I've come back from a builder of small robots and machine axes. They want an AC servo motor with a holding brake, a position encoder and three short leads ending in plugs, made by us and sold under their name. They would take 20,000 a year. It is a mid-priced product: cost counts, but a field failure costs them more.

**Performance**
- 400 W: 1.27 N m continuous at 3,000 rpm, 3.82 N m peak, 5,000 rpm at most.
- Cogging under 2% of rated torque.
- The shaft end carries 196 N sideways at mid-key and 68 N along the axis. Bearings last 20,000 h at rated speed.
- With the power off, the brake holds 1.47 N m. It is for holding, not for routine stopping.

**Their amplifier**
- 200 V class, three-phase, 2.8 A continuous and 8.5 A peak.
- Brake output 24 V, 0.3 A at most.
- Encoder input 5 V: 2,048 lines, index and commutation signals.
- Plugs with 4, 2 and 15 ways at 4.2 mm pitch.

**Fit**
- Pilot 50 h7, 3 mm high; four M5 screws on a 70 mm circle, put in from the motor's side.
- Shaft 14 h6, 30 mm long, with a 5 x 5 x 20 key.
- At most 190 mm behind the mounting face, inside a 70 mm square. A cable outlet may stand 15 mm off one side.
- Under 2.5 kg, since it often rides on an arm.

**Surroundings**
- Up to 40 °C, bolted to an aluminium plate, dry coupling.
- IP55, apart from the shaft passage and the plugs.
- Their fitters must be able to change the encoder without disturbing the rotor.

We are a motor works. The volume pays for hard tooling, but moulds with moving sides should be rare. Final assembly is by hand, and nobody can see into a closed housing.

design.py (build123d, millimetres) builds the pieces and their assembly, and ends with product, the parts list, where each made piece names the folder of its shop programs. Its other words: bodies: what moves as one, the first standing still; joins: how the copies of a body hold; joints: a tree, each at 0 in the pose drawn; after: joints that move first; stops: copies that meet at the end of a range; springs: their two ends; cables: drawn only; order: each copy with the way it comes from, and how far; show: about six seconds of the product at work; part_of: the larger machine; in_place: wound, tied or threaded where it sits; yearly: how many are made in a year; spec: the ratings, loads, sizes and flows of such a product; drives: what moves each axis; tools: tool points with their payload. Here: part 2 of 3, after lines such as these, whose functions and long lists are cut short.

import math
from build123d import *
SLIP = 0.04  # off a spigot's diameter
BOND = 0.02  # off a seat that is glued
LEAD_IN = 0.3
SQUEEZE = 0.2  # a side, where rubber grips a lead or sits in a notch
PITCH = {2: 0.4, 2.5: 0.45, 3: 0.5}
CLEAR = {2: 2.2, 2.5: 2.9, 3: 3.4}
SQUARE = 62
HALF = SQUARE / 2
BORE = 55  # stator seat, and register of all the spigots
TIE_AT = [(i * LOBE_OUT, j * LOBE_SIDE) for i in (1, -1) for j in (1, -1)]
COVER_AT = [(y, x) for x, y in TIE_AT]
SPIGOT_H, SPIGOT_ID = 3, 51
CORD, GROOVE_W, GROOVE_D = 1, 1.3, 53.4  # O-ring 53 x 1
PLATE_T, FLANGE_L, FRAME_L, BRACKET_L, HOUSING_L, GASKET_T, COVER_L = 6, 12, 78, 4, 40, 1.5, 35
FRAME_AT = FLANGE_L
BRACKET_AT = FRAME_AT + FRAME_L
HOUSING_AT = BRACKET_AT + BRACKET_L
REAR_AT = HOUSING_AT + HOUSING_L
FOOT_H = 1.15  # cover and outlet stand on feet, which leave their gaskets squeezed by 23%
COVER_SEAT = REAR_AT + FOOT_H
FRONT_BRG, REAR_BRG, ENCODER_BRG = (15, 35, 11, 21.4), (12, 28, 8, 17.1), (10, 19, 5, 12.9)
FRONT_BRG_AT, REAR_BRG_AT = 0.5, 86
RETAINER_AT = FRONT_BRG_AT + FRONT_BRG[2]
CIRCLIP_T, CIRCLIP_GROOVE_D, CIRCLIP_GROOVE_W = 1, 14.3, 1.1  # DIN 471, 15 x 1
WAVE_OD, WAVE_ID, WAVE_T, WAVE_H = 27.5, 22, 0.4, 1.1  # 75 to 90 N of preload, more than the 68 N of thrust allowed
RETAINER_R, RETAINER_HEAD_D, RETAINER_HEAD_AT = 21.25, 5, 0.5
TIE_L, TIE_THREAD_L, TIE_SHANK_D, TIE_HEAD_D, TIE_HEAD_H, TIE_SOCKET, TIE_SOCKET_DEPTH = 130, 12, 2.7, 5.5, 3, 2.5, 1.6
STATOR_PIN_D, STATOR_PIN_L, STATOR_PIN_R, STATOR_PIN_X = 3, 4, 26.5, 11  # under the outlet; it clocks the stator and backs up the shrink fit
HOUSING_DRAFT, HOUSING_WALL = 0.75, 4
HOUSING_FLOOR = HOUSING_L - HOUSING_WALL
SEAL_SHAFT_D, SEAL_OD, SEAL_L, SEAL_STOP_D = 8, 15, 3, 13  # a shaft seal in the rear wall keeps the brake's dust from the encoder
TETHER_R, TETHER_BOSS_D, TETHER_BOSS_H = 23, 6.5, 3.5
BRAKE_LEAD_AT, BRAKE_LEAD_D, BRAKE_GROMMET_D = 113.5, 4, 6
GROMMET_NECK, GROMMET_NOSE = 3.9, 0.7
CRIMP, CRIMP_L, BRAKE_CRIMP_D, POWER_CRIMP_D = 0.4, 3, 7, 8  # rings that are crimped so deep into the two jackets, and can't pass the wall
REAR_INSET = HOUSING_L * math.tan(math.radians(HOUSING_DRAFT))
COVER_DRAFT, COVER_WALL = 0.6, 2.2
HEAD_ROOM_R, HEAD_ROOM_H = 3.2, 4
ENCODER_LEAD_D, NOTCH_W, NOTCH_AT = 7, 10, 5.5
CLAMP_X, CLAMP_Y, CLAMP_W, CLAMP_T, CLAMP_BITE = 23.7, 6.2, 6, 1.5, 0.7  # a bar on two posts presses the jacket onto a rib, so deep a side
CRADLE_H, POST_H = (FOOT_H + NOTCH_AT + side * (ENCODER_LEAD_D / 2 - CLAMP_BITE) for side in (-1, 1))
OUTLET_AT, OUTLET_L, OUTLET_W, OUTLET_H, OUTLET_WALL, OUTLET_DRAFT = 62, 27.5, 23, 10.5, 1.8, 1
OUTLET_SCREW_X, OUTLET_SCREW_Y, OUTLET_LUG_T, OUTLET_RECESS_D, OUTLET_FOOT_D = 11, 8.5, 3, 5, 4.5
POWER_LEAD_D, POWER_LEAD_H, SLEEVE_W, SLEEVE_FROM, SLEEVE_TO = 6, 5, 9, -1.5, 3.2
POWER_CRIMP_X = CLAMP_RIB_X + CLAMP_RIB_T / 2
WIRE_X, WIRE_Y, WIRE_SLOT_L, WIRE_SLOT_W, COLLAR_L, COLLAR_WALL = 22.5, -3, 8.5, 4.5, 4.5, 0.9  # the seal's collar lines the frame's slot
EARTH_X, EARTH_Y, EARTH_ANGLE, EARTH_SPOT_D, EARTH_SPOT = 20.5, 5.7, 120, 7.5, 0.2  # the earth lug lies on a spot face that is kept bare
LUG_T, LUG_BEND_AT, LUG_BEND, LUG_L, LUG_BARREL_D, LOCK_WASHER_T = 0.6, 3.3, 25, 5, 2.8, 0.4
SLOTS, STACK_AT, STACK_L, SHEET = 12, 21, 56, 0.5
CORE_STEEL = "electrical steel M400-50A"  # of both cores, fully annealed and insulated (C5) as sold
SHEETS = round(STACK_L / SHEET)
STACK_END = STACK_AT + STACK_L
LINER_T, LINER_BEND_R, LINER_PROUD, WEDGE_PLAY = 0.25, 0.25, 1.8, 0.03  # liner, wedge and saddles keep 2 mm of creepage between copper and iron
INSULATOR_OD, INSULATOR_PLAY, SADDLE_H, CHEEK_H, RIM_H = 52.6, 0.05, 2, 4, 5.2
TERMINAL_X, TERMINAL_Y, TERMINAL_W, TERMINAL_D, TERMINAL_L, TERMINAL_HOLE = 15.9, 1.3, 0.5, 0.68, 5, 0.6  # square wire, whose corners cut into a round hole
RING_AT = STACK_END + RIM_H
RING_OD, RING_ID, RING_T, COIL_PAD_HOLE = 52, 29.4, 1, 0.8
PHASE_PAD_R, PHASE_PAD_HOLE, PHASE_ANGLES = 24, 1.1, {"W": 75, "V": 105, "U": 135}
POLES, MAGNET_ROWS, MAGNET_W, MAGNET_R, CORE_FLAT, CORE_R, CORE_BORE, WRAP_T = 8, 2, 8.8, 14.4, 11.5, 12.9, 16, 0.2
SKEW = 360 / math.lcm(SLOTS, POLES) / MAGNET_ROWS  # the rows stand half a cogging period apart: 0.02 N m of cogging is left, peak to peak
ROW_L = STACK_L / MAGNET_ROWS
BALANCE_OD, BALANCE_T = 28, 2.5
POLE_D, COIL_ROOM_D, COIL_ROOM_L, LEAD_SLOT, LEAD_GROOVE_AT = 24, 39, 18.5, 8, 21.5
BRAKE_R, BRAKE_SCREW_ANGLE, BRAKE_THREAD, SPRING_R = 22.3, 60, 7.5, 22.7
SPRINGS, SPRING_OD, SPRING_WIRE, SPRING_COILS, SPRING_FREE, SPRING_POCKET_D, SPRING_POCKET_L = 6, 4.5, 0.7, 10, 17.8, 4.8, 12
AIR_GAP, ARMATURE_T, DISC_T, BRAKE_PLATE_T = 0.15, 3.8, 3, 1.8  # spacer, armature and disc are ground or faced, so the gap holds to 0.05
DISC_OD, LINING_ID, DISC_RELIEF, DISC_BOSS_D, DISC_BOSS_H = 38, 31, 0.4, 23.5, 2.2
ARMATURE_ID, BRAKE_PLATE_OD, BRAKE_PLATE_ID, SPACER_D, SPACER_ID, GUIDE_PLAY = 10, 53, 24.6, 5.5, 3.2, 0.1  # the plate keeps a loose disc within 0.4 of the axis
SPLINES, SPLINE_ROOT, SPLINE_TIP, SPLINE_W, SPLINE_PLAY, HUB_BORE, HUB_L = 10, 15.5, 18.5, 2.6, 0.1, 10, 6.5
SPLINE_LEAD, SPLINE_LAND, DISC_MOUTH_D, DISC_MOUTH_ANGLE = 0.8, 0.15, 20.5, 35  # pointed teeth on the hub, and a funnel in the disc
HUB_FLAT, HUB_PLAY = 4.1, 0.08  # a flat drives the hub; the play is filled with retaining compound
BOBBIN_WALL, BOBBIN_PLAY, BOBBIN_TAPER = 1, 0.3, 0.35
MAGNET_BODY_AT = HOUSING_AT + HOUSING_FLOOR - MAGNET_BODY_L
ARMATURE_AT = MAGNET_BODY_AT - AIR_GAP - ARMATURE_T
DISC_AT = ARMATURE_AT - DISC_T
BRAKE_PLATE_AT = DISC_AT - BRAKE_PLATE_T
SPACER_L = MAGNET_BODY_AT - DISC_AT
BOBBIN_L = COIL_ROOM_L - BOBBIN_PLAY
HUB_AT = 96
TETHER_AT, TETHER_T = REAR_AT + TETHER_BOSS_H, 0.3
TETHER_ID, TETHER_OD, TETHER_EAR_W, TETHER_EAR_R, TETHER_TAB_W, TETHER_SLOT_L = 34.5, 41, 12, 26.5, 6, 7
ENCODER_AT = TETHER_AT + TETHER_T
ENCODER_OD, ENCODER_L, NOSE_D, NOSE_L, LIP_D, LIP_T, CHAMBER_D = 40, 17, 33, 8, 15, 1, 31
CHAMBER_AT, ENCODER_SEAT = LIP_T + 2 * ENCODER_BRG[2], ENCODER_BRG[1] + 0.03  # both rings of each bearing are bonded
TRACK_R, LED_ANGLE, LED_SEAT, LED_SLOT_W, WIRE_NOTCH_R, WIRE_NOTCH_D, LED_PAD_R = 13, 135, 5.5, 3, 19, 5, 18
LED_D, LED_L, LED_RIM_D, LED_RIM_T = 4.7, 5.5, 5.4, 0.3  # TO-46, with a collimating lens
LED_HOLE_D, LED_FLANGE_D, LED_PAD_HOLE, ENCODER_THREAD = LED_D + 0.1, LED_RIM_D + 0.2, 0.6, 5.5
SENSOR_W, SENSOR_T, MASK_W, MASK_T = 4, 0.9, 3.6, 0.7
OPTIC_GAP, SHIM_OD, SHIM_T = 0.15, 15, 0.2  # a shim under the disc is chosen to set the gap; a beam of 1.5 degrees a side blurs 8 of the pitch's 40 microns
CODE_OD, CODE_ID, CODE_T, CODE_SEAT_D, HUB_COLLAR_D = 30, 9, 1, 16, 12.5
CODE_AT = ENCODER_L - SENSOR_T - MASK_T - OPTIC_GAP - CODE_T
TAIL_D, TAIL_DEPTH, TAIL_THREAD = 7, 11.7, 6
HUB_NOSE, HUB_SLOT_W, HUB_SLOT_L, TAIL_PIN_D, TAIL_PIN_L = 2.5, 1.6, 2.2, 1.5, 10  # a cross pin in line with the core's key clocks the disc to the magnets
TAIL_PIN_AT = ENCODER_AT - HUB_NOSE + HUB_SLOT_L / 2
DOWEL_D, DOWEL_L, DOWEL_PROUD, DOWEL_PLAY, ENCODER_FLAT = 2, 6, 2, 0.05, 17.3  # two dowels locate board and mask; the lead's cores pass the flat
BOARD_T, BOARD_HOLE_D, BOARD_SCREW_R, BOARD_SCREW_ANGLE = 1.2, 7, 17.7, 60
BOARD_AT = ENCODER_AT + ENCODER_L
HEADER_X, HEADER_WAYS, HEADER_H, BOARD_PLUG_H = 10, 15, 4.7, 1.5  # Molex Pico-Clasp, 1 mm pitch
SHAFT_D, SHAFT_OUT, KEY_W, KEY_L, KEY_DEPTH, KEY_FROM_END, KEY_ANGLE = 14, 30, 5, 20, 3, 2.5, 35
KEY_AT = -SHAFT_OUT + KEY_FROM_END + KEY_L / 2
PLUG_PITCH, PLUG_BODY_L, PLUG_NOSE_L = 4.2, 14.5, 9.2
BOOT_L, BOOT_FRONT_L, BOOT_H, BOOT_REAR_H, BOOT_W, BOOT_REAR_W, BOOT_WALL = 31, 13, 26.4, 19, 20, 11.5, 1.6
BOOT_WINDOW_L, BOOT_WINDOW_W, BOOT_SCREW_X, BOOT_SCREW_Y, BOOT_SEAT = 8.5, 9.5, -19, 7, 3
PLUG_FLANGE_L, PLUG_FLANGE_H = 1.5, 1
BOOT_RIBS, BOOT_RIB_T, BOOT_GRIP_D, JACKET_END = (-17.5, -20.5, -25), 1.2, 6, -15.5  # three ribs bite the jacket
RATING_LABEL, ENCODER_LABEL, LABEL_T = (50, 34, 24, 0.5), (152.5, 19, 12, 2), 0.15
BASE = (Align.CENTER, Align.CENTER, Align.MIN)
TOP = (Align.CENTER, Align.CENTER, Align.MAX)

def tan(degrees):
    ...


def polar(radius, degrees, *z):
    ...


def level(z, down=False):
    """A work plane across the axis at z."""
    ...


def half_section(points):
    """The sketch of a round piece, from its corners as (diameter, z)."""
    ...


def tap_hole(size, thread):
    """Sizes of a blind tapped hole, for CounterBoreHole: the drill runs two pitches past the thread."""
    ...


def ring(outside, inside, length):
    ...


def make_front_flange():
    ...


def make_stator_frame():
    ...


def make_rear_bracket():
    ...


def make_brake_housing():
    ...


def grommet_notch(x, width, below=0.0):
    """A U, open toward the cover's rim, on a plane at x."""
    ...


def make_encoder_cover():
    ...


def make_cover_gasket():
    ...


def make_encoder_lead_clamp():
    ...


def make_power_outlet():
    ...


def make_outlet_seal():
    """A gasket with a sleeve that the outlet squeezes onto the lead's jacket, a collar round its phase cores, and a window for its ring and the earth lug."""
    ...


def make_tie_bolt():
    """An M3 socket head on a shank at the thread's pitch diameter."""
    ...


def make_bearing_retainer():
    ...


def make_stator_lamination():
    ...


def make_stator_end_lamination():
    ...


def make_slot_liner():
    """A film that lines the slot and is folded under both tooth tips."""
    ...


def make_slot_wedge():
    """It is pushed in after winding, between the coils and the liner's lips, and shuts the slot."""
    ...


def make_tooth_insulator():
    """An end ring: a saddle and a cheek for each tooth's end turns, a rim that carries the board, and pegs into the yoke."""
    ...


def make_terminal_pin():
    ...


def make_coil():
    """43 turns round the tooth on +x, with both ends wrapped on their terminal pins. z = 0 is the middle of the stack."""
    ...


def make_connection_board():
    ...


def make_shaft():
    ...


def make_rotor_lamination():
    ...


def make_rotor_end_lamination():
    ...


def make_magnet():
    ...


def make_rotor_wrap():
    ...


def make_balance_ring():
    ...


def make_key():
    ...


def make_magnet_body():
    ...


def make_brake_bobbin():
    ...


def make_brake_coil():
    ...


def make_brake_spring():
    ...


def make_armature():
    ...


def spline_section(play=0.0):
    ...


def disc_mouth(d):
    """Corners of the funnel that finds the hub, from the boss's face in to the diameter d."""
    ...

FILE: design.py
def make_friction_disc():
    with BuildPart() as part:
        revolve(half_section([*disc_mouth(SPLINE_ROOT)[::-1], (DISC_BOSS_D, -DISC_BOSS_H), (DISC_BOSS_D + 0.3, DISC_RELIEF), (LINING_ID - 1, DISC_RELIEF), (LINING_ID, 0), (DISC_OD, 0),
                              (DISC_OD, DISC_T), (LINING_ID, DISC_T), (LINING_ID - 1, DISC_T - DISC_RELIEF), (SPLINE_ROOT, DISC_T - DISC_RELIEF)]), Axis.Z)
        extrude(spline_section(SPLINE_PLAY), amount=DISC_T + DISC_BOSS_H, both=True, mode=Mode.SUBTRACT)
    return part.part


def hub_bore():
    with BuildSketch() as sketch:
        Circle(HUB_BORE / 2)
        with Locations((HUB_FLAT + HUB_PLAY / 2, 0)):
            Rectangle(2, HUB_BORE, align=(Align.MIN, Align.CENTER), mode=Mode.SUBTRACT)
    return sketch.sketch


def make_brake_hub():
    with BuildPart() as part:
        extrude(spline_section(), amount=HUB_L - SPLINE_LEAD)
        with BuildSketch(level(HUB_L - SPLINE_LEAD)):
            add(spline_section())
            offset(amount=-SPLINE_LAND, kind=Kind.INTERSECTION)
        extrude(amount=SPLINE_LEAD, taper=45)
        extrude(hub_bore(), amount=HUB_L, mode=Mode.SUBTRACT)
    return part.part


def make_brake_plate():
    with BuildPart() as part:
        add(ring(BRAKE_PLATE_OD, BRAKE_PLATE_ID, BRAKE_PLATE_T))
        with PolarLocations(BRAKE_R, 3, BRAKE_SCREW_ANGLE):
            Hole(CLEAR[3] / 2)
    return part.part


def make_brake_spacer():
    return ring(SPACER_D, SPACER_ID, SPACER_L)


def make_shaft_seal():
    """Its lip is drawn free, and faces the brake."""
    lip, case = SEAL_SHAFT_D - SQUEEZE, SEAL_OD - 2
    with BuildPart() as part:
        revolve(half_section([(SEAL_OD, 0), (SEAL_OD, SEAL_L - LEAD_IN), (SEAL_OD - 2 * LEAD_IN, SEAL_L), (lip + 1.6, SEAL_L), (lip, 0.8), (lip + 0.8, 0.4), (lip + 2.6, SEAL_L - 1),
                              (case, SEAL_L - 1), (case, 0)]), Axis.Z)
    return part.part


# ================================================================ encoder
def make_encoder_body():
    seat = ENCODER_SEAT
    with BuildPart() as part:
        revolve(half_section([(LIP_D, 0), (NOSE_D, 0), (NOSE_D, NOSE_L), (ENCODER_OD, NOSE_L), (ENCODER_OD, ENCODER_L), (CHAMBER_D, ENCODER_L), (CHAMBER_D, CHAMBER_AT),
                              (seat + 2 * LEAD_IN, CHAMBER_AT), (seat, CHAMBER_AT - LEAD_IN), (seat, LIP_T), (LIP_D, LIP_T)]), Axis.Z)
        with Locations(level(0, down=True)), PolarLocations(TRACK_R, 2):
            CounterBoreHole(**tap_hole(2.5, ENCODER_THREAD))
        with Locations(level(ENCODER_L)), PolarLocations(BOARD_SCREW_R, 3, BOARD_SCREW_ANGLE):
            CounterBoreHole(**tap_hole(2, ENCODER_THREAD))
        with PolarLocations(TRACK_R, 1, LED_ANGLE):  # the LED's seat, and the way of its wires
            Hole(LED_HOLE_D / 2, CHAMBER_AT)
            Hole(LED_FLANGE_D / 2, LED_SEAT)
            Box(5, LED_SLOT_W, LED_SEAT, align=(Align.MIN, Align.CENTER, Align.MIN), mode=Mode.SUBTRACT)
        with PolarLocations(WIRE_NOTCH_R, 1, LED_ANGLE):
            Hole(WIRE_NOTCH_D / 2)
        with PolarLocations(BOARD_SCREW_R, 2, 90):
            Hole((DOWEL_D + BOND) / 2)
        with Locations((ENCODER_FLAT, 0)):
            Box(ENCODER_OD, ENCODER_OD, ENCODER_L, align=(Align.MIN, Align.CENTER, Align.MIN), mode=Mode.SUBTRACT)
    return part.part


def encoder_hub_profile():
    journal, seat = ENCODER_BRG[0] - BOND, CODE_AT - SHIM_T
    return [(journal - 2 * LEAD_IN, -HUB_NOSE), (journal, LEAD_IN - HUB_NOSE), (journal, CHAMBER_AT), (HUB_COLLAR_D, CHAMBER_AT), (HUB_COLLAR_D, CHAMBER_AT + 1),
            (CODE_SEAT_D, CHAMBER_AT + 1), (CODE_SEAT_D, seat), (CODE_ID - SLIP, seat), (CODE_ID - SLIP, CODE_AT + CODE_T)]


def make_encoder_hub():
    with BuildPart() as part:
        bore = [(0, TAIL_DEPTH), (TAIL_D, TAIL_DEPTH), (TAIL_D, LEAD_IN - HUB_NOSE), (TAIL_D + 2 * LEAD_IN, -HUB_NOSE)]
        revolve(half_section([*encoder_hub_profile(), (0, CODE_AT + CODE_T), *bore]), Axis.Z)
        Hole(CLEAR[3] / 2)
        with Locations((0, 0, -HUB_NOSE)):  # for the tail's pin; half a turn is two pole pairs, so either way round is right
            Box(CODE_SEAT_D, HUB_SLOT_W, HUB_SLOT_L, align=BASE, mode=Mode.SUBTRACT)
    return part.part


def make_encoder_tether():
    with BuildPart() as part:
        with BuildSketch() as sketch:
            Circle(TETHER_OD / 2)
            RectangleRounded(TETHER_EAR_W, 2 * TETHER_EAR_R, 2)
            Circle(TETHER_ID / 2, mode=Mode.SUBTRACT)
            with PolarLocations(TRACK_R + 1.75, 2):
                RectangleRounded(9.5, TETHER_TAB_W, 2)
            with PolarLocations(TRACK_R, 2):
                Circle(CLEAR[2.5] / 2, mode=Mode.SUBTRACT)
            with PolarLocations(TETHER_R, 2, 90):  # slots to trim the commutation angle
                SlotOverall(TETHER_SLOT_L, CLEAR[2.5], rotation=90, mode=Mode.SUBTRACT)
        extrude(amount=TETHER_T)
    return part.part


LED_PADS = [tuple(Vector(LED_PAD_R, side).rotate(Axis.Z, LED_ANGLE))[:2] for side in (1, -1)]


def make_encoder_board():
    with BuildPart() as part:
        add(ring(ENCODER_OD, BOARD_HOLE_D, BOARD_T))
        with PolarLocations(BOARD_SCREW_R, 3, BOARD_SCREW_ANGLE):
            Hole(CLEAR[2] / 2)
        with Locations(*LED_PADS):
            Hole(LED_PAD_HOLE / 2)
        with PolarLocations(BOARD_SCREW_R, 2, 90):
            Hole((DOWEL_D + DOWEL_PLAY) / 2)
        with Locations((ENCODER_FLAT, 0)):
            Box(ENCODER_OD, ENCODER_OD, BOARD_T, align=(Align.MIN, Align.CENTER, Align.MIN), mode=Mode.SUBTRACT)
    return part.part


def make_code_disc():
    return ring(CODE_OD, CODE_ID, CODE_T)


def make_disc_shim():
    return ring(SHIM_OD, CODE_ID, SHIM_T)


def make_photo_array():
    with BuildPart() as part:
        Box(SENSOR_W, SENSOR_W, SENSOR_T, align=TOP)
    return part.part


def make_encoder_mask():
    with BuildPart() as part:
        Box(MASK_W, MASK_W, MASK_T, align=TOP)
    return part.part


def make_led():
    with BuildPart() as part:
        Cylinder(LED_D / 2, LED_L, align=BASE)
        fillet(part.edges().group_by(Axis.Z)[-1], 1.4)
        Cylinder(LED_RIM_D / 2, LED_RIM_T, align=BASE)
        with GridLocations(0, 2.5, 1, 2):
            Box(0.5, 0.5, 4, align=TOP)
    return part.part


def make_board_header():
    with BuildPart() as part:
        Box(3, HEADER_WAYS + 2, HEADER_H, align=BASE)
        with Locations((0, 0, HEADER_H)):
            Box(2, HEADER_WAYS + 1, 3, align=TOP, mode=Mode.SUBTRACT)
    return part.part


def make_board_plug():
    with BuildPart() as part:
        Box(2, HEADER_WAYS + 1, 3, align=TOP)
        Box(2.8, HEADER_WAYS + 2, BOARD_PLUG_H, align=BASE)
    return part.part


# ================================================================ leads
def plug_size(ways):
    return ways * PLUG_PITCH + 1.4


def plug(across, high, latch_on_top, flanged=False):
    """A crimp plug along +x from its wire end: a square silo for each contact, and a latch."""
    width, height = plug_size(across), plug_size(high)
    with BuildPart() as part:
        Box(PLUG_BODY_L, width, height, align=(Align.MIN, Align.CENTER, Align.CENTER))
        with BuildSketch(Plane.YZ.offset(PLUG_BODY_L)):
            with GridLocations(PLUG_PITCH, PLUG_PITCH, across, high):
                RectangleRounded(3.6, 3.6, 0.7)
                Circle(1.1, mode=Mode.SUBTRACT)
        extrude(amount=PLUG_NOSE_L)
        side = (height if latch_on_top else width) / 2
        with BuildSketch(Plane.XZ if latch_on_top else Plane.XY.rotated((180, 0, 0))):
            Polygon((13, side), (14.5, side), (14.5, side + 1.4), (19, side + 1.4), (19, side + 0.5), (21.5, side + 1.6), (21.5, side + 2.4), (9.5, side + 2.4), (9.5, side + 1.4), (13, side + 1.4), align=None)
        extrude(amount=1.7, both=True)
        if flanged:
            Box(PLUG_FLANGE_L, width + 2 * PLUG_FLANGE_H, height - 6, align=(Align.MIN, Align.CENTER, Align.CENTER))
    return part.part


def make_power_plug():
    return plug(2, 2, True)


def make_brake_plug():
    return plug(1, 2, True)


def make_encoder_plug():
    return plug(3, 5, False, flanged=True)


def boot_body(inset):
    """Half of the boot, on its parting face, with its mouth at x = 0; set in by a wall, the room inside."""
    front, rear, back = BOOT_H / 2 - inset, BOOT_REAR_H / 2 - inset, inset - BOOT_L
    with BuildPart() as part:
        with BuildSketch() as plan:
            Polygon((2, -front), (2, front), (-BOOT_FRONT_L, front), (back, rear), (back, -rear), (-BOOT_FRONT_L, -front), align=None)
            fillet(plan.vertices().filter_by(lambda v: v.X < 0), 3 - inset)
        extrude(amount=BOOT_W / 2, taper=1)
        with BuildSketch(Plane.XZ):
            Polygon((-BOOT_L, 0), (0, 0), (-0.2 * (inset == 0), BOOT_W / 2 - inset), (-BOOT_FRONT_L, BOOT_W / 2 - inset), (-BOOT_L, BOOT_REAR_W / 2 - inset), align=None)
        extrude(amount=BOOT_H, both=True, mode=Mode.INTERSECT)
    return part.part


def make_boot_half():
    """Two like halves close over the plug's flange and the lead's jacket."""
    grip, rib = plug_size(3) / 2, 1.2
    with BuildPart() as room:
        add(boot_body(BOOT_WALL))
        with Locations((BOOT_SCREW_X, 0)), GridLocations(0, 2 * BOOT_SCREW_Y, 1, 2):
            Cone(3.2, 3.4, BOOT_W / 2, align=BASE, mode=Mode.SUBTRACT)
        with Locations((-BOOT_WINDOW_L - rib / 2, 0, grip), (-BOOT_WINDOW_L + PLUG_FLANGE_L + 0.3 + rib / 2, 0, grip)):
            Box(rib, BOOT_H, BOOT_W, align=BASE, mode=Mode.SUBTRACT)
        with BuildSketch(level(BOOT_W / 2)), Locations(*[(x, 0) for x in BOOT_RIBS]):
            Rectangle(BOOT_RIB_T + 0.1, BOOT_H)
        extrude(amount=-BOOT_W / 2, taper=0.6, mode=Mode.SUBTRACT)
    with BuildPart() as part:
        add(boot_body(0))
        add(room.part, mode=Mode.SUBTRACT)
        with BuildSketch(Plane.XZ):
            Polygon((-BOOT_WINDOW_L, 0), (1, 0), (1, BOOT_WINDOW_W / 2), (0.2 - BOOT_WINDOW_L, BOOT_WINDOW_W / 2), align=None)
        extrude(amount=BOOT_H, both=True, mode=Mode.SUBTRACT)
        with Locations(Plane.YZ.offset(-BOOT_L)):
            Hole(ENCODER_LEAD_D / 2 - SQUEEZE, BOOT_WALL + 0.5)
            Hole(BOOT_GRIP_D / 2, BOOT_L + JACKET_END)
        with Locations((BOOT_SCREW_X, BOOT_SCREW_Y)):
            Hole(2.4 / 2)
            with Locations((0, 0, BOOT_SEAT)):
                Cone(2.25, 2.35, BOOT_W / 2 - BOOT_SEAT, align=BASE, mode=Mode.SUBTRACT)
        with Locations((BOOT_SCREW_X, -BOOT_SCREW_Y)):
            Hole(1.75 / 2, 7)
    return part.part


def make_brake_grommet():
    """z = 0 is the housing's outer face."""
    wall, bore = GROMMET_NECK, BRAKE_LEAD_D - 2 * SQUEEZE
    with BuildPart() as part:
        revolve(half_section([(bore, -wall - GROMMET_NOSE), (BRAKE_GROMMET_D, -wall - GROMMET_NOSE), (BRAKE_GROMMET_D + 1.2, -wall), (BRAKE_GROMMET_D + 0.2, -wall),
                              (BRAKE_GROMMET_D + 0.2, 0), (BRAKE_GROMMET_D + 3, 0), (BRAKE_GROMMET_D + 3, 1.5), (BRAKE_GROMMET_D, 3), (bore, 3)]), Axis.Z)
    return part.part


def make_encoder_grommet():
    """A D-shaped grommet in the cover's notch, in the cover's coordinates."""
    outer = HALF - REAR_INSET
    inner = outer - COVER_WALL - 0.15
    with BuildPart() as part:
        extrude(grommet_notch(inner, NOTCH_W + 2 * SQUEEZE, -SQUEEZE / 2), amount=outer - inner)
        extrude(grommet_notch(outer, NOTCH_W + 3, -SQUEEZE / 2), amount=2)
        extrude(grommet_notch(inner, NOTCH_W + 3, -SQUEEZE / 2), amount=-1.2)
        with Locations(Plane.YZ.offset(outer)), Locations((0, NOTCH_AT)):
            Hole(ENCODER_LEAD_D / 2 - SQUEEZE, 5)
    return part.part


def make_power_lead_clamp():
    return ring(POWER_CRIMP_D, POWER_LEAD_D - 2 * CRIMP, CRIMP_L)


def make_brake_lead_clamp():
    return ring(BRAKE_CRIMP_D, BRAKE_LEAD_D - 2 * CRIMP, CRIMP_L)


LUG_BARREL = Pos(0, LUG_BEND_AT) * Rot(LUG_BEND, 0, 0)


def make_earth_lug():
    """Its barrel is bent up toward the lead."""
    with BuildPart() as part:
        with BuildSketch():
            Circle(3)
            Rectangle(2.6, LUG_BEND_AT, align=(Align.CENTER, Align.MIN))
            Circle(1.6, mode=Mode.SUBTRACT)
        extrude(amount=LUG_T)
        with Locations(LUG_BARREL):
            Box(2.6, LUG_L / 2, LUG_T, align=(Align.CENTER, Align.MIN, Align.MIN))
            with Locations(Pos(0, LUG_L, LUG_BARREL_D / 2) * Rot(90, 0, 0)):
                Cylinder(LUG_BARREL_D / 2, LUG_L - 1.5, align=BASE)
    return part.part


def label(size):
    with BuildPart() as part:
        with BuildSketch():
            RectangleRounded(*size[1:])
        extrude(amount=LABEL_T)
    return part.part


def make_rating_label():
    return label(RATING_LABEL)


def make_encoder_label():
    return label(ENCODER_LABEL)


# ================================================================ standard parts
def ball_row(bearing, play=0.0):
    """The balls, drawn as one bead that dips into the inner ring's raceway."""
    bore, outside, width, race = bearing
    ball = (outside - bore) / 8
    with BuildPart() as part:
        with Locations((0, 0, width / 2)):
            Torus(race / 2 + 0.75 * ball, ball + play)
    return part.part


def inner_ring(bearing):
    bore, outside, width, race = bearing
    with BuildPart() as part:
        add(ring(race, bore, width))
        add(ball_row(bearing, 0.03), mode=Mode.SUBTRACT)
    return part.part


def outer_ring(bearing):
    bore, outside, width, race = bearing
    with BuildPart() as part:
        add(ring(outside, race + 0.5, width))
        chamfer(part.edges().filter_by(GeomType.CIRCLE).group_by(SortBy.RADIUS)[-1], LEAD_IN)
        add(ball_row(bearing))
    return part.part


def cap_screw(size, length):
    """ISO 4762."""
    head, key = {2: (3.8, 1.5), 2.5: (4.5, 2), 3: (5.5, 2.5)}[size]
    with BuildPart() as part:
        Cylinder(head / 2, size, align=BASE)
        chamfer(part.edges().group_by(Axis.Z)[-1], size / 10)
        Cylinder(size / 2, length, align=TOP)
        with BuildSketch(level(size)):
            RegularPolygon(key / 2, 6, major_radius=False)
        extrude(amount=-0.55 * size, mode=Mode.SUBTRACT)
    return part.part


def pan_screw(size, length):
    """ISO 7045, and the tapping screw of 2.2."""
    head, height = {2: (4, 1.6), 2.2: (4.2, 1.8), 2.5: (5, 2.1), 3: (5.6, 2.4)}[size]
    with BuildPart() as part:
        Cylinder(head / 2, height, align=BASE)
        fillet(part.edges().group_by(Axis.Z)[-1], height / 2)
        Cylinder(size / 2, length, align=TOP)
        with BuildSketch(level(height)):
            Rectangle(size, size / 4)
            Rectangle(size / 4, size)
        extrude(amount=-height / 2, mode=Mode.SUBTRACT)
    return part.part


def make_magnet_body_screw():
    """ISO 10642 M3 x 10."""
    with BuildPart() as part:
        revolve(half_section([(0, 0), (6.7, 0), (3, -1.85), (3, -10), (0, -10)]), Axis.Z)
        with BuildSketch():
            RegularPolygon(1, 6, major_radius=False)
        extrude(amount=-1.3, mode=Mode.SUBTRACT)
    return part.part


def make_earth_washer():
    """DIN 6798 A, as pressed flat."""
    return ring(6, 3.2, LOCK_WASHER_T)


def dowel(d, length):
    """ISO 2338."""
    with BuildPart() as part:
        Cylinder(d / 2, length, align=BASE)
        chamfer(part.edges().filter_by(GeomType.CIRCLE), d / 10)
    return part.part


def make_tail_pin():
    """ISO 8752, as pressed shut."""
    return ring(TAIL_PIN_D, TAIL_PIN_D - 0.6, TAIL_PIN_L)


def make_o_ring():
    """As it lies stretched between groove and bore."""
    with BuildPart() as part:
        Torus((BORE + GROOVE_D) / 4, CORD / 2)
    return part.part


def make_circlip():
    with BuildPart() as part:
        with BuildSketch():
            with Locations((-0.4, 0)):
                Circle(8.9)
            with Locations((8.9, 0)):
                RectangleRounded(3.6, 8, 1.2)
                with GridLocations(0, 4.4, 1, 2):
                    Circle(0.85, mode=Mode.SUBTRACT)
                Rectangle(6, 1.2, mode=Mode.SUBTRACT)
            Circle(CIRCLIP_GROOVE_D / 2, mode=Mode.SUBTRACT)
        extrude(amount=CIRCLIP_T)
    return part.part


def make_wave_washer():
    """Three waves, as fitted."""
    rise = (WAVE_H - WAVE_T) / 2
    with BuildPart() as part:
        rims = [Edge.make_spline([polar(d / 2, a, rise * (1 + math.cos(math.radians(3 * a)))) for a in range(0, 360, 10)], periodic=True) for d in (WAVE_ID, WAVE_OD)]
        add(Solid.extrude(Face.make_surface_from_curves(*rims), (0, 0, WAVE_T)))
    return part.part


# ================================================================ places
MOTOR = Location(Plane((0, 0, HALF), x_dir=(0, 1, 0), z_dir=(1, 0, 0)))
FORWARD = Rot(180, 0, 0)


def station(z, turn=0, xy=(0, 0)):
    return MOTOR * Pos(*xy, z) * Rot(0, 0, turn)


def rotor_station(z, turn=0):
    return station(z, KEY_ANGLE + turn)


def around(z, radius, count, start=0):
    return [station(z, xy=polar(radius, start + k * 360 / count)) for k in range(count)]


def lead_side(z, height):
    """On the face where the leads leave: x along the motor, z off the face."""
    return MOTOR * Location(Plane((HALF + height, 0, z), x_dir=(0, 0, 1), z_dir=(1, 0, 0)))


def point(place, *xyz):
    return tuple(round(v, 3) for v in (place * Pos(*xyz)).position)


TEETH = [k * 360 / SLOTS for k in range(SLOTS)]
SPRING_SEATS = around(ARMATURE_AT + ARMATURE_T, SPRING_R, SPRINGS, 180 / SPRINGS)
PACKS = [rotor_station(STACK_AT), rotor_station(STACK_END) * FORWARD]
PACK_SHEETS = SHEETS // MAGNET_ROWS
POLE_ANGLES = [(row, k * 360 / POLES + (0.5 - row) * SKEW) for row in range(MAGNET_ROWS) for k in range(POLES)]
OUTLET, UNDER_OUTLET = lead_side(OUTLET_AT, FOOT_H), lead_side(OUTLET_AT, 0)
ALONG_X = Rot(0, 90, 0)
BRAKE_GROMMET = lead_side(BRAKE_LEAD_AT, -(BRAKE_LEAD_AT - HOUSING_AT) * tan(HOUSING_DRAFT))
EARTH = UNDER_OUTLET * Pos(EARTH_X, EARTH_Y, -EARTH_SPOT) * Rot(0, 0, EARTH_ANGLE)
BRAKE_CRIMP = BRAKE_GROMMET * Pos(0, 0, -GROMMET_NECK - GROMMET_NOSE - CRIMP_L)
LIGHT_PATH = station(ENCODER_AT, LED_ANGLE, polar(TRACK_R, LED_ANGLE))
HEADER = station(BOARD_AT + BOARD_T, xy=(HEADER_X, 0))
POWER_PLUG = Pos(119, 90, plug_size(2) / 2) * Rot(0, 0, -20)
BRAKE_PLUG = Pos(-59, -82, plug_size(2) / 2) * Rot(0, 0, -112)
ENCODER_PLUG = Pos(-26.5, -39.5, BOOT_H / 2) * Rot(0, 0, -82)
BOOT_HALVES = [ENCODER_PLUG * Pos(BOOT_WINDOW_L, 0, 0) * Rot(turn, 0, 0) for turn in (90, -90)]

if __name__ == "__main__":
    stator_lamination, rotor_lamination, insulator = make_stator_lamination(), make_rotor_lamination(), make_tooth_insulator()
    rotor_end_lamination, wedge, terminal_pin = make_rotor_end_lamination(), make_slot_wedge(), make_terminal_pin()
    liner, coil, magnet, balance_ring, o_ring = make_slot_liner(), make_coil(), make_magnet(), make_balance_ring(), make_o_ring()
    spring, spacer, boot_half, tie_bolt = make_brake_spring(), make_brake_spacer(), make_boot_half(), make_tie_bolt()
    assembly = Compound(children=[
        station(0) * make_front_flange(),  # Front flange-1
        station(FRAME_AT) * make_stator_frame(),  # Stator frame-1
        station(BRACKET_AT) * make_rear_bracket(),  # Rear bracket-1
        station(HOUSING_AT) * make_brake_housing(),  # Brake housing-1
        station(REAR_AT) * make_cover_gasket(),  # Cover gasket-1
        station(COVER_SEAT) * make_encoder_cover(),  # Encoder cover-1
        *[station(z) * o_ring for z in (FRAME_AT + SPIGOT_H / 2, BRACKET_AT - SPIGOT_H / 2, HOUSING_AT + SPIGOT_H / 2)],  # O-ring
        *[station(REAR_AT, xy=at) * tie_bolt for at in TIE_AT],  # Tie bolt
        *[station(COVER_SEAT + COVER_L - HEAD_ROOM_H, xy=at) * cap_screw(3, 40) for at in COVER_AT],  # Cover screw
        *[station(STACK_AT + k * SHEET) * stator_lamination for k in range(SHEETS - 1)],  # Stator lamination
        station(STACK_END - SHEET) * make_stator_end_lamination(),  # Stator end lamination-1
        UNDER_OUTLET * Pos(STATOR_PIN_X, 0, STATOR_PIN_R - HALF) * dowel(STATOR_PIN_D, STATOR_PIN_L),  # Stator pin-1
        *[station(STACK_AT - LINER_PROUD, a) * liner for a in TEETH],  # Slot liner
        *[station(STACK_AT - LINER_PROUD, a) * wedge for a in TEETH],  # Slot wedge
        station(STACK_AT) * FORWARD * insulator,  # Tooth insulator-1
        station(STACK_END) * insulator,  # Tooth insulator-2
        *[station(STACK_END + SADDLE_H, a) * Pos(TERMINAL_X, side * TERMINAL_Y) * terminal_pin for a in TEETH for side in (1, -1)],  # Terminal pin
        *[station(STACK_AT + STACK_L / 2, a) * coil for a in TEETH],  # Coil
        station(RING_AT) * make_connection_board(),  # Connection board-1
        rotor_station(0) * make_shaft(),  # Shaft-1
        rotor_station(KEY_AT) * make_key(),  # Key-1
        rotor_station(TAIL_PIN_AT) * ALONG_X * Pos(0, 0, -TAIL_PIN_L / 2) * make_tail_pin(),  # Tail pin-1
        *[pack * Pos(0, 0, k * SHEET) * rotor_lamination for pack in PACKS for k in range(PACK_SHEETS - 1)],  # Rotor lamination
        *[pack * Pos(0, 0, ROW_L - SHEET) * rotor_end_lamination for pack in PACKS],  # Rotor end lamination
        *[rotor_station(STACK_AT + row * ROW_L, angle) * magnet for row, angle in POLE_ANGLES],  # Magnet
        rotor_station(STACK_AT) * make_rotor_wrap(),  # Rotor wrap-1
        *[rotor_station(z) * balance_ring for z in (STACK_AT - BALANCE_T, STACK_END)],  # Balance ring

        rotor_station(FRONT_BRG_AT) * inner_ring(FRONT_BRG),  # Front bearing inner ring-1
        station(FRONT_BRG_AT) * outer_ring(FRONT_BRG),  # Front bearing outer ring-1
        rotor_station(FRONT_BRG_AT - CIRCLIP_T) * make_circlip(),  # Circlip-1
        station(RETAINER_AT) * make_bearing_retainer(),  # Bearing retainer-1
        *[place * FORWARD * cap_screw(2.5, 14) for place in around(RETAINER_HEAD_AT, RETAINER_R, 4, 45)],  # Retainer screw
        rotor_station(REAR_BRG_AT) * inner_ring(REAR_BRG),  # Rear bearing inner ring-1
        station(REAR_BRG_AT) * outer_ring(REAR_BRG),  # Rear bearing outer ring-1
        station(REAR_BRG_AT + REAR_BRG[2]) * make_wave_washer(),  # Wave washer-1
        EARTH * make_earth_lug(),  # Earth lug-1
        EARTH * Pos(0, 0, LUG_T) * make_earth_washer(),  # Earth washer-1
        EARTH * Pos(0, 0, LUG_T + LOCK_WASHER_T) * pan_screw(3, 5),  # Earth screw-1
        rotor_station(HUB_AT) * make_brake_hub(),  # Brake hub-1
        rotor_station(DISC_AT) * make_friction_disc(),  # Friction disc-1
        station(BRAKE_PLATE_AT) * make_brake_plate(),  # Brake plate-1
        station(ARMATURE_AT) * make_armature(),  # Armature-1
        station(MAGNET_BODY_AT) * make_magnet_body(),  # Magnet body-1
        station(MAGNET_BODY_AT + COIL_ROOM_L - BOBBIN_L) * make_brake_bobbin(),  # Brake bobbin-1
        station(MAGNET_BODY_AT + COIL_ROOM_L - BOBBIN_L) * make_brake_coil(),  # Brake coil-1
        *[place * spring for place in SPRING_SEATS],  # Brake spring
        *[place * spacer for place in around(DISC_AT, BRAKE_R, 3, BRAKE_SCREW_ANGLE)],  # Brake spacer
        *[place * FORWARD * cap_screw(3, 14) for place in around(BRAKE_PLATE_AT, BRAKE_R, 3, BRAKE_SCREW_ANGLE)],  # Brake plate screw
        *[place * make_magnet_body_screw() for place in around(REAR_AT - 0.05, BRAKE_R, 3, BRAKE_SCREW_ANGLE)],  # Magnet body screw
        station(HOUSING_AT + HOUSING_FLOOR) * make_shaft_seal(),  # Shaft seal-1
        station(TETHER_AT) * make_encoder_tether(),  # Encoder tether-1
        *[place * cap_screw(2.5, 6) for place in around(ENCODER_AT, TETHER_R, 2, 90)],  # Tether screw
        *[place * FORWARD * pan_screw(2.5, 5) for place in around(TETHER_AT, TRACK_R, 2)],  # Encoder body screw
        station(ENCODER_AT) * make_encoder_body(),  # Encoder body-1
        *[rotor_station(ENCODER_AT + LIP_T + k * ENCODER_BRG[2]) * inner_ring(ENCODER_BRG) for k in range(2)],  # Encoder bearing inner ring
        *[station(ENCODER_AT + LIP_T + k * ENCODER_BRG[2]) * outer_ring(ENCODER_BRG) for k in range(2)],  # Encoder bearing outer ring
        rotor_station(ENCODER_AT) * make_encoder_hub(),  # Encoder hub-1
        rotor_station(ENCODER_AT + CODE_AT - SHIM_T) * make_disc_shim(),  # Disc shim-1
        rotor_station(ENCODER_AT + CODE_AT) * make_code_disc(),  # Code disc-1
        rotor_station(ENCODER_AT + CODE_AT + CODE_T) * cap_screw(3, 8),  # Hub screw-1
        LIGHT_PATH * Pos(0, 0, LED_SEAT - LED_RIM_T) * make_led(),  # LED-1
        LIGHT_PATH * Pos(0, 0, ENCODER_L) * make_photo_array(),  # Photo array-1
        LIGHT_PATH * Pos(0, 0, ENCODER_L - SENSOR_T) * make_encoder_mask(),  # Encoder mask-1
        *[place * dowel(DOWEL_D, DOWEL_L) for place in around(BOARD_AT + DOWEL_PROUD - DOWEL_L, BOARD_SCREW_R, 2, 90)],  # Board dowel
        station(BOARD_AT) * make_encoder_board(),  # Encoder board-1
        *[place * pan_screw(2, 6) for place in around(BOARD_AT + BOARD_T, BOARD_SCREW_R, 3, BOARD_SCREW_ANGLE)],  # Board screw
        HEADER * make_board_header(),  # Board header-1
        HEADER * Pos(0, 0, HEADER_H) * make_board_plug(),  # Board plug-1
        station(COVER_SEAT) * make_encoder_grommet(),  # Encoder grommet-1
        station(REAR_AT + POST_H, xy=(CLAMP_X, 0)) * make_encoder_lead_clamp(),  # Encoder lead clamp-1
        *[station(REAR_AT + POST_H + CLAMP_T, xy=(CLAMP_X, side * CLAMP_Y)) * cap_screw(2.5, 6) for side in (1, -1)],  # Clamp screw
        BRAKE_GROMMET * make_brake_grommet(),  # Brake grommet-1
        BRAKE_CRIMP * make_brake_lead_clamp(),  # Brake lead clamp-1
        UNDER_OUTLET * make_outlet_seal(),  # Outlet seal-1
        UNDER_OUTLET * Pos(POWER_CRIMP_X, 0, POWER_LEAD_H) * ALONG_X * make_power_lead_clamp(),  # Power lead clamp-1
        OUTLET * make_power_outlet(),  # Power outlet-1
        *[OUTLET * Pos(OUTLET_SCREW_X, side * OUTLET_SCREW_Y, OUTLET_LUG_T) * cap_screw(2.5, 8) for side in (1, -1)],  # Outlet screw
        Pos(RATING_LABEL[0], 0, SQUARE) * make_rating_label(),  # Rating label-1
        Pos(COVER_SEAT, 0, SQUARE - REAR_INSET) * Rot(0, COVER_DRAFT, 0) * Pos(ENCODER_LABEL[0] - COVER_SEAT, 0, 0) * make_encoder_label(),  # Encoder label-1
        POWER_PLUG * make_power_plug(),  # Power plug-1
        BRAKE_PLUG * make_brake_plug(),  # Brake plug-1
        ENCODER_PLUG * make_encoder_plug(),  # Encoder plug-1
        *[place * boot_half for place in BOOT_HALVES],  # Boot half
        *[place * Pos(BOOT_SCREW_X, BOOT_SCREW_Y, BOOT_SEAT) * pan_screw(2.2, 9.5) for place in BOOT_HALVES],  # Boot screw
    ])


# ================================================================ wiring
def lead(d, finish, points, start=None, end=None):
    """A cable on a smooth curve through points; start and end are the ways it points there."""
    spots = [Vector(p) for p in points]
    ways = [(spots[min(k + 1, len(spots) - 1)] - spots[k]).normalized() + (spots[k] - spots[k - 1]).normalized() if 0 < k < len(spots) - 1 else None for k in range(len(spots))]
    ways[0], ways[-1] = Vector(start or spots[1] - spots[0]), Vector(end or spots[-1] - spots[-2])
    return {"d": d, "finish": finish, "through": [["housing", [round(v, 3) for v in p], [round(v, 3) for v in w.normalized()]] for p, w in zip(spots, ways)]}


def wire(d, colour, corners):
    """A wire laid from corner to corner, and bent at each to a little over three diameters."""
    spots = [Vector(p) for p in corners]
    ways = [(b - a).normalized() for a, b in zip(spots, spots[1:])]
    through = [(spots[0], ways[0])]
    for spot, before, after in zip(spots[1:], ways, ways[1:]):
        back = 3.2 * d * tan(before.get_angle(after) / 2)
        through += [(spot - before * back, before), (spot + after * back, after)]
    through.append((spots[-1], ways[-1]))
    return {"d": d, "finish": f"{colour} plastic", "through": [["housing", [round(v, 3) for v in p], [round(v, 3) for v in w]] for p, w in through]}


def inside(*corners):
    return [point(MOTOR, *c) for c in corners]


def heading(place):
    return tuple(place.x_axis.direction)


LEAD_X = HALF + POWER_LEAD_H
POWER_END, POWER_SLEEVE = point(POWER_PLUG, -22, 0, 1), point(POWER_PLUG, -36, -0.3, 1)
BRAKE_END, BRAKE_SLEEVE = (-57.2, -65, 3.5), (-55.9, -51, 2.6)
SHRINK_WALL = 0.4  # heat-shrink sleeves end the two jackets, and one stiffens the brake lead near the motor
POWER_JACKET_X = POWER_CRIMP_X + CRIMP_L + 0.5
POWER_WAY = [(OUTLET_AT + POWER_JACKET_X, LEAD_X, HALF), (OUTLET_AT + SLEEVE_FROM, LEAD_X, HALF), (50, 37.5, 31), (38.4, 42.9, 31), (25.6, 52.2, 31), (12.4, 64.5, 31), (-0.2, 77, 32),
             (-9.5, 90, 31), (-14, 105, 26), (-10, 119.5, 20), (1.5, 127.5, 15), (17.6, 126.5, 11), (34, 120.5, 8), (66.5, 107.5, 6), POWER_SLEEVE]
ENCODER_WAY = [(COVER_SEAT + NOTCH_AT, CLAMP_X - CLAMP_W / 2 + 0.5, HALF), (COVER_SEAT + NOTCH_AT, 33, HALF), (138, 42, 30.5), (130.6, 53.5, 29), (116.5, 67, 25), (99, 77.5, 18.5), (80.6, 84, 11), (57.3, 85.5, 5),
               (33.8, 79.3, 3.5), (3, 64, 3.5), (-15.2, 48, 3.5), (-26.5, 28.4, 5), (-31, 4, 10), point(ENCODER_PLUG, BOOT_WINDOW_L - BOOT_L, 0, 0), point(ENCODER_PLUG, BOOT_WINDOW_L + JACKET_END, 0, 0)]
BRAKE_WAY = [point(BRAKE_CRIMP, 0, 0, -1.5), point(BRAKE_GROMMET, 0, 0, 0), (BRAKE_LEAD_AT, 34, HALF), (110, 42, 31), (106, 46.5, 31), (95.6, 56.5, 30), (81.7, 69.7, 28), (63.7, 79.8, 24),
             (48.7, 83.5, 20), (25.8, 84.1, 14), (2.8, 76, 8), (-19.3, 54.5, 2.5), (-35.8, 24.2, 2), (-47.2, -8.6, 2), (-54.2, -36, 2), BRAKE_SLEEVE]
BRAKE_LEAD = lead(BRAKE_LEAD_D, "black rubber", BRAKE_WAY, (0, 1, 0), Vector(BRAKE_END) - BRAKE_SLEEVE)
CORE_D, BRAKE_CORE_D, SIGNAL_D = 1.5, 1.2, 0.7
CORES = {"U": ("red", 1, (1, 0.8)), "V": ("white", 0, (-1, 0.8)), "W": ("black", -1, (-1, -0.8))}  # colour, place along the frame's slot, place in the jacket
CORE_RUNS = {  # round the rear bearing's hub, as radius, angle and station
    "U": [(20.3, 30, 85.3), (20.3, 57, 85.6), (20.3, 84, 86.5), (21, 110, 88)],
    "V": [(22.2, 33, 85.2), (22.2, 58, 86), (22.2, 82, 88)],
    "W": [(24.1, 32, 85.4), (24.1, 53, 88)],
}
BRAKE_CORES = {1: "black", -1: "dark blue"}
SIGNAL_COLOURS = ["black", "blue", "green", "yellow", "brown", "grey", "white", "red", "orange", "violet", "pink", "blue", "green", "yellow", "grey"]


def power_core(name):
    """One phase of the power lead, from its jacket through the frame's slot to the board."""
    colour, place, (across, up) = CORES[name]
    y, run, pad = WIRE_Y + place * (CORE_D + 0.2), CORE_RUNS[name], PHASE_ANGLES[name]
    height = POWER_LEAD_H + min(up, 0)
    hood = [(POWER_JACKET_X - 1, across, POWER_LEAD_H + up), (POWER_JACKET_X + 2, across, POWER_LEAD_H + up), (WIRE_X - 6.5, y, height), (WIRE_X, y, height), (WIRE_X, y, run[0][0] - HALF)]
    return wire(CORE_D, colour, [*[point(UNDER_OUTLET, *c) for c in hood], *inside(*[polar(*c) for c in run], polar(PHASE_PAD_R, pad, 88.3), polar(PHASE_PAD_R, pad, RING_AT + RING_T))])


def earth_core():
    barrel = [point(EARTH * LUG_BARREL, 0, LUG_L + reach, LUG_BARREL_D / 2) for reach in (1.5, -1)]
    return wire(CORE_D, "green", [point(UNDER_OUTLET, POWER_JACKET_X - 1, 1, POWER_LEAD_H - 0.8), *barrel])


def signal_core(k):
    """One of the encoder lead's fifteen cores, from the board's plug over its edge to the jacket."""
    y, row = k - (HEADER_WAYS - 1) / 2, k % 3 - 1
    top, packed, z = BOARD_AT + BOARD_T + HEADER_H + BOARD_PLUG_H, (k // 3 - 2) * 0.9, COVER_SEAT + NOTCH_AT + 0.9 * row
    x = ENCODER_FLAT + 1.7 + 0.8 * row
    return wire(SIGNAL_D, SIGNAL_COLOURS[k], inside((HEADER_X, y, top), (HEADER_X, y, top + 3), (x, y, top + 3), (x, packed, z), (CLAMP_X - 1, packed, z)))


def brake_core(side, colour):
    """From one end of the brake's winding into the lead's jacket, and out through ring and grommet with it."""
    winding = (COIL_ROOM_D / 2 - BOBBIN_PLAY - 0.1, 2 * side, BRAKE_LEAD_AT)
    return lead(BRAKE_CORE_D, f"{colour} plastic", inside(winding, *[(x, side, BRAKE_LEAD_AT) for _, x, _ in BRAKE_WAY[:3]]), (0, 1, 0), (0, 1, 0))


def led_wire(side, colour, pad):
    leg = ENCODER_AT + 1.5
    return wire(SIGNAL_D, colour, [point(LIGHT_PATH, 0, 1.1 * side, 1.5), *inside((*pad, leg), (*pad, BOARD_AT))])


def tails(d, start, way, place, contacts):
    """The bare cores between a jacket's end and the back of its plug."""
    return [lead(d, f"{colour} plastic", [Vector(start) + (Vector(point(place, 0, y, z)) - place.position) * 0.3, point(place, 0, y, z)], way, heading(place)) for colour, y, z in contacts]


CONTACT = PLUG_PITCH / 2

# Rails, all from the amplifier's cabinet, whose stop button cuts the phases and the 24 V:
#   phases U, V, W: 200 V class PWM, 2.8 A rated, 8.5 A peak; power plug, 0.5 mm2 cores, connection board, twelve coils in star
#   earth: power plug, green core, ring lug on bare metal of the frame, under the outlet
#   24 V DC, 0.27 A from the brake relay: brake plug, two cores, brake coil; without it the springs apply the brake
#   5 V, 0.2 A from the encoder input: encoder plug, board plug, encoder board, LED; A, B, Z, U, V, W return as RS-422 pairs
cables = [
    lead(POWER_LEAD_D, "#3c3e46 rubber", POWER_WAY, (-1, 0, 0), heading(POWER_PLUG)),
    lead(ENCODER_LEAD_D, "#3c3e46 rubber", ENCODER_WAY, (0, 1, 0), heading(ENCODER_PLUG)),
    BRAKE_LEAD,
    lead(POWER_LEAD_D + 2 * SHRINK_WALL, "#3c3e46 rubber", [POWER_SLEEVE, POWER_END]),
    lead(BRAKE_LEAD_D + 2 * SHRINK_WALL, "#3c3e46 rubber", [BRAKE_SLEEVE, BRAKE_END]),
    {"d": BRAKE_LEAD_D + 2 * SHRINK_WALL, "finish": "#3c3e46 rubber", "through": BRAKE_LEAD["through"][4:7]},
    *[power_core(name) for name in CORES],
    earth_core(),
    *tails(CORE_D, POWER_END, heading(POWER_PLUG), POWER_PLUG, [("red", CONTACT, CONTACT), ("white", -CONTACT, CONTACT), ("black", CONTACT, -CONTACT), ("green", -CONTACT, -CONTACT)]),
    *tails(BRAKE_CORE_D, BRAKE_END, (-0.1, -1, 0), BRAKE_PLUG, [(colour, 0, side * CONTACT) for side, colour in BRAKE_CORES.items()]),
    *tails(SIGNAL_D, ENCODER_WAY[-1], heading(ENCODER_PLUG), ENCODER_PLUG, [(colour, (k % 3 - 1) * PLUG_PITCH, (k // 3 - 2) * PLUG_PITCH) for k, colour in enumerate(SIGNAL_COLOURS)]),
    *[brake_core(side, colour) for side, colour in BRAKE_CORES.items()],
    *[signal_core(k) for k in range(HEADER_WAYS)],
    *[led_wire(side, colour, pad) for side, colour, pad in zip((1, -1), ("red", "black"), LED_PADS)],
]


# ================================================================ product
def copies(name, count, first=1):
    return [f"{name}-{k}" for k in range(first, first + count)]


def one_by_one(names, way, travel):
    return [{"put": [name], "from": way, "travel": travel} for name in names]


def together(names, way, travel):
    return {"put": names, "from": way, "travel": travel}


def radial(degrees):
    return [0, *[round(v, 4) for v in polar(1, degrees)]]


def made(folder, material, finish, **more):
    return {"folder": folder, "material": material, "finish": finish, **more}


def bought(name, material, finish, grams, **more):
    return {"bought": name, "material": material, "finish": finish, "grams": grams, **more}


FRONT, REAR, UP, LEAD_SIDE = [-1, 0, 0], [1, 0, 0], [0, 0, 1], [0, 1, 0]
PAINT, IVORY = "#2b2c33 paint", "#efead6 plastic"
STATOR_SHEETS = [*copies("Stator lamination", SHEETS - 1), "Stator end lamination-1"]
ROTOR_PACKS = [[*copies("Rotor lamination", PACK_SHEETS - 1, row * (PACK_SHEETS - 1) + 1), f"Rotor end lamination-{row + 1}"] for row in range(MAGNET_ROWS)]
ROTOR_SHEETS = [sheet for pack in ROTOR_PACKS for sheet in pack]
MAGNETS, COILS, LINERS = copies("Magnet", POLES * MAGNET_ROWS), copies("Coil", SLOTS), copies("Slot liner", SLOTS)
WEDGES, TERMINALS, END_RINGS = copies("Slot wedge", SLOTS), copies("Terminal pin", 2 * SLOTS), copies("Tooth insulator", 2)
BOOT_WAYS = [list(place.z_axis.direction) for place in BOOT_HALVES]

product = {
    "name": "AC servo motor, 400 W, with brake and encoder",
    "yearly": 20000,
    "part_of": "robot or machine axis",
    "pieces": {
        "Front flange": made("front_flange", "aluminium A380", PAINT),
        "Stator frame": made("stator_frame", "aluminium 6063-T6", PAINT),
        "Rear bracket": made("rear_bracket", "aluminium A380", PAINT),
        "Brake housing": made("brake_housing", "aluminium A380", "#222226 paint"),
        "Encoder cover": made("encoder_cover", "PBT-GF30", "#2b2c33 plastic"),
        "Cover gasket": made("cover_gasket", "rubber NBR", "dark grey rubber"),
        "Power outlet": made("power_outlet", "PBT-GF30 V0", "#2b2c33 plastic"),
        "Outlet seal": made("outlet_seal", "rubber FKM", "black rubber"),
        "Tie bolt": made("tie_bolt", "bolt steel 23MnB4", "zinc steel", threads=[{"male": True, "d": 3, "pitch": PITCH[3], "from": [0, 0, TIE_THREAD_L - TIE_L], "to": [0, 0, -TIE_L]}]),
        "Bearing retainer": made("bearing_retainer", "steel DC01", "zinc steel"),
        "Encoder lead clamp": made("encoder_lead_clamp", "steel DC01", "zinc steel"),
        "Stator lamination": made("stator_lamination", CORE_STEEL, "steel"),
        "Stator end lamination": made("stator_end_lamination", CORE_STEEL, "steel"),
        "Slot liner": made("slot_liner", "PET", "white plastic"),  # aramid-polyester-aramid laminate (NMN), class F
        "Slot wedge": made("slot_wedge", "PPS-GF40", "#8a6a3a plastic"),
        "Tooth insulator": made("tooth_insulator", "PPS-GF40", "#8a6a3a plastic"),
        "Connection board": made("connection_board", "FR4", "green"),
        "Shaft": made("shaft", "steel C45", "steel"),
        "Rotor lamination": made("rotor_lamination", CORE_STEEL, "steel"),
        "Rotor end lamination": made("rotor_end_lamination", CORE_STEEL, "steel"),
        "Balance ring": made("balance_ring", "brass C260", "brass"),
        "Magnet body": made("magnet_body", "sintered steel", "blackened steel"),  # soft magnetic iron powder
        "Brake bobbin": made("brake_bobbin", "PBT-GF30", IVORY),
        "Brake spring": made("brake_spring", "spring steel", "steel"),
        "Armature": made("armature", "steel DC01", "blackened steel"),
        "Friction disc": made("friction_disc", "bakelite", "#5a4632 plastic"),  # phenolic-bonded brake lining, static friction 0.4 and never under 0.35
        "Brake hub": made("brake_hub", "sintered steel", "steel"),
        "Brake plate": made("brake_plate", "steel DC01", "blackened steel"),
        "Brake spacer": made("brake_spacer", "cold-heading steel C10C", "steel"),
        "Encoder body": made("encoder_body", "aluminium 6061-T6", "aluminium"),
        "Encoder hub": made("encoder_hub", "brass C360", "brass"),
        "Encoder tether": made("encoder_tether", "stainless spring steel 301", "stainless steel"),
        "Encoder board": made("encoder_board", "FR4", "green"),
        "Boot half": made("boot_half", "PA6", "#4a4c58 plastic"),
        "Coil": bought("enamelled copper wire 0.53 mm class F, 43 turns", "copper", "copper", 11.6),
        "Brake coil": bought("enamelled copper wire 0.21 mm, 1720 turns, 24 V 6.5 W", "copper", "copper", 54),
        "Magnet": bought("NdFeB loaf magnet N42SH 8.8 x 2.9 x 28, crown R10", "steel", "nickel", 4.7),  # sintered NdFeB
        "Rotor wrap": bought("glass banding tape 0.2 mm", "fabric", "#c9c08a plastic", 1.8),
        "Key": bought("parallel key DIN 6885 A 5x5x20", "steel", "steel", 3.7),
        "Circlip": bought("circlip DIN 471 15x1", "spring steel", "blackened steel", 0.7, flexible=True),
        "Wave washer": bought("wave spring washer 22 x 27.5 x 0.4 for a 28 mm bearing, 2 mm free", "spring steel", "blackened steel", 0.7, flexible=True),
        "Code disc": bought("glass code disc 30 mm, 2048 lines, index and 8-pole tracks", "glass", "clear", 1.6),
        "Disc shim": bought("shim ring DIN 988 9x15x0.2", "steel", "steel", 0.2),
        "Tail pin": bought("spring pin ISO 8752 1.5x10", "spring steel", "blackened steel", 0.1),
        "Terminal pin": bought("tinned bronze terminal pin, 0.5 square x 5", "phosphor bronze", "tin", 0.01),
        "Shaft seal": bought("greased radial shaft seal 8x15x3, FKM", "rubber FKM", "black rubber", 0.9),
        "Power lead clamp": bought("crimp-on strain relief ring for a 6 mm cable", "brass C260", "tin", 0.7),
        "Brake lead clamp": bought("crimp-on strain relief ring for a 4 mm cable", "brass C260", "tin", 0.8),
        "Earth washer": bought("serrated lock washer DIN 6798 A 3.2", "spring steel", "zinc steel", 0.06),
        "Encoder mask": bought("chrome-on-glass encoder mask, 2048 lines", "glass", "clear", 0.02),
        "Photo array": bought("encoder photodiode array chip, QFN24, 5 V, to 125 C", "plastic", "black plastic", 0.06),
        "LED": bought("collimated infrared encoder emitter, 850 nm, TO-46 with lens, beam 1.5 degrees a side, to 125 C", "steel", "nickel", 0.3),
        "Board header": bought("Molex Pico-Clasp header 501331-1507, to 105 C", "plastic", IVORY, 0.3),
        "Board plug": bought("Molex Pico-Clasp latching plug 501330-1500", "plastic", "white plastic", 0.3),
        "Power plug": bought("Mini Universal Mate-N-Lok plug, 4-way, 600 V 9 A", "plastic", IVORY, 3),
        "Brake plug": bought("Mini Universal Mate-N-Lok plug, 2-way", "plastic", IVORY, 1.6),
        "Encoder plug": bought("Mini Universal Mate-N-Lok plug, 15-way", "plastic", IVORY, 9),
        "Earth lug": bought("crimp ring terminal M3 for the earth wire", "copper", "tin", 0.4),
        "Brake grommet": bought("rubber grommet for a 4 mm cable in a 6 mm hole", "rubber", "black rubber", 0.3),
        "Encoder grommet": bought("rubber slot grommet for a 7 mm cable in a 10 mm notch", "rubber", "black rubber", 0.6),
        "Rating label": bought("self-adhesive polyester label 34 x 24", "plastic", "#e4e4ea plastic", 0.2),
        "Encoder label": bought("self-adhesive polyester label 19 x 12", "plastic", "white plastic", 0.1),
        "Front bearing inner ring": {"bought": "BEARING 6202"},
        "Front bearing outer ring": {"bought": "BEARING 6202"},
        "Rear bearing inner ring": {"bought": "BEARING 6001"},
        "Rear bearing outer ring": {"bought": "BEARING 6001"},
        "Encoder bearing inner ring": {"bought": "BEARING 6800"},
        "Encoder bearing outer ring": {"bought": "BEARING 6800"},
        "O-ring": {"bought": "ORING 53x1"},
        "Cover screw": {"bought": "ISO4762 M3x40"},
        "Retainer screw": {"bought": "ISO4762 M2.5x14"},
        "Stator pin": {"bought": "ISO2338 3x4"},
        "Board dowel": {"bought": "ISO2338 2x6"},
        "Earth screw": {"bought": "ISO7045 M3x5"},
        "Brake plate screw": {"bought": "ISO4762 M3x14"},
        "Magnet body screw": {"bought": "ISO10642 M3x10"},
        "Tether screw": {"bought": "ISO4762 M2.5x6"},
        "Encoder body screw": {"bought": "ISO7045 M2.5x5"},
        "Hub screw": {"bought": "ISO4762 M3x8"},
        "Board screw": {"bought": "ISO7045 M2x6"},
        "Clamp screw": {"bought": "ISO4762 M2.5x6"},
        "Outlet screw": {"bought": "ISO4762 M2.5x8"},
        "Boot screw": {"bought": "TAPPING 2.2x9.5"},
    },
    "bodies": {  # the friction disc also floats along its spline, by less than the air gap
        "housing": ["Stator frame-1"],
        "rotor": ["Shaft-1", "Key-1", "Tail pin-1", "Circlip-1", "Rotor wrap-1", "Brake hub-1", "Friction disc-1", "Encoder hub-1", "Disc shim-1", "Code disc-1", "Hub screw-1", "Front bearing inner ring-1",
                  "Rear bearing inner ring-1", *copies("Encoder bearing inner ring", 2), *copies("Balance ring", 2), *ROTOR_SHEETS, *MAGNETS],
        "armature": ["Armature-1"],
    },
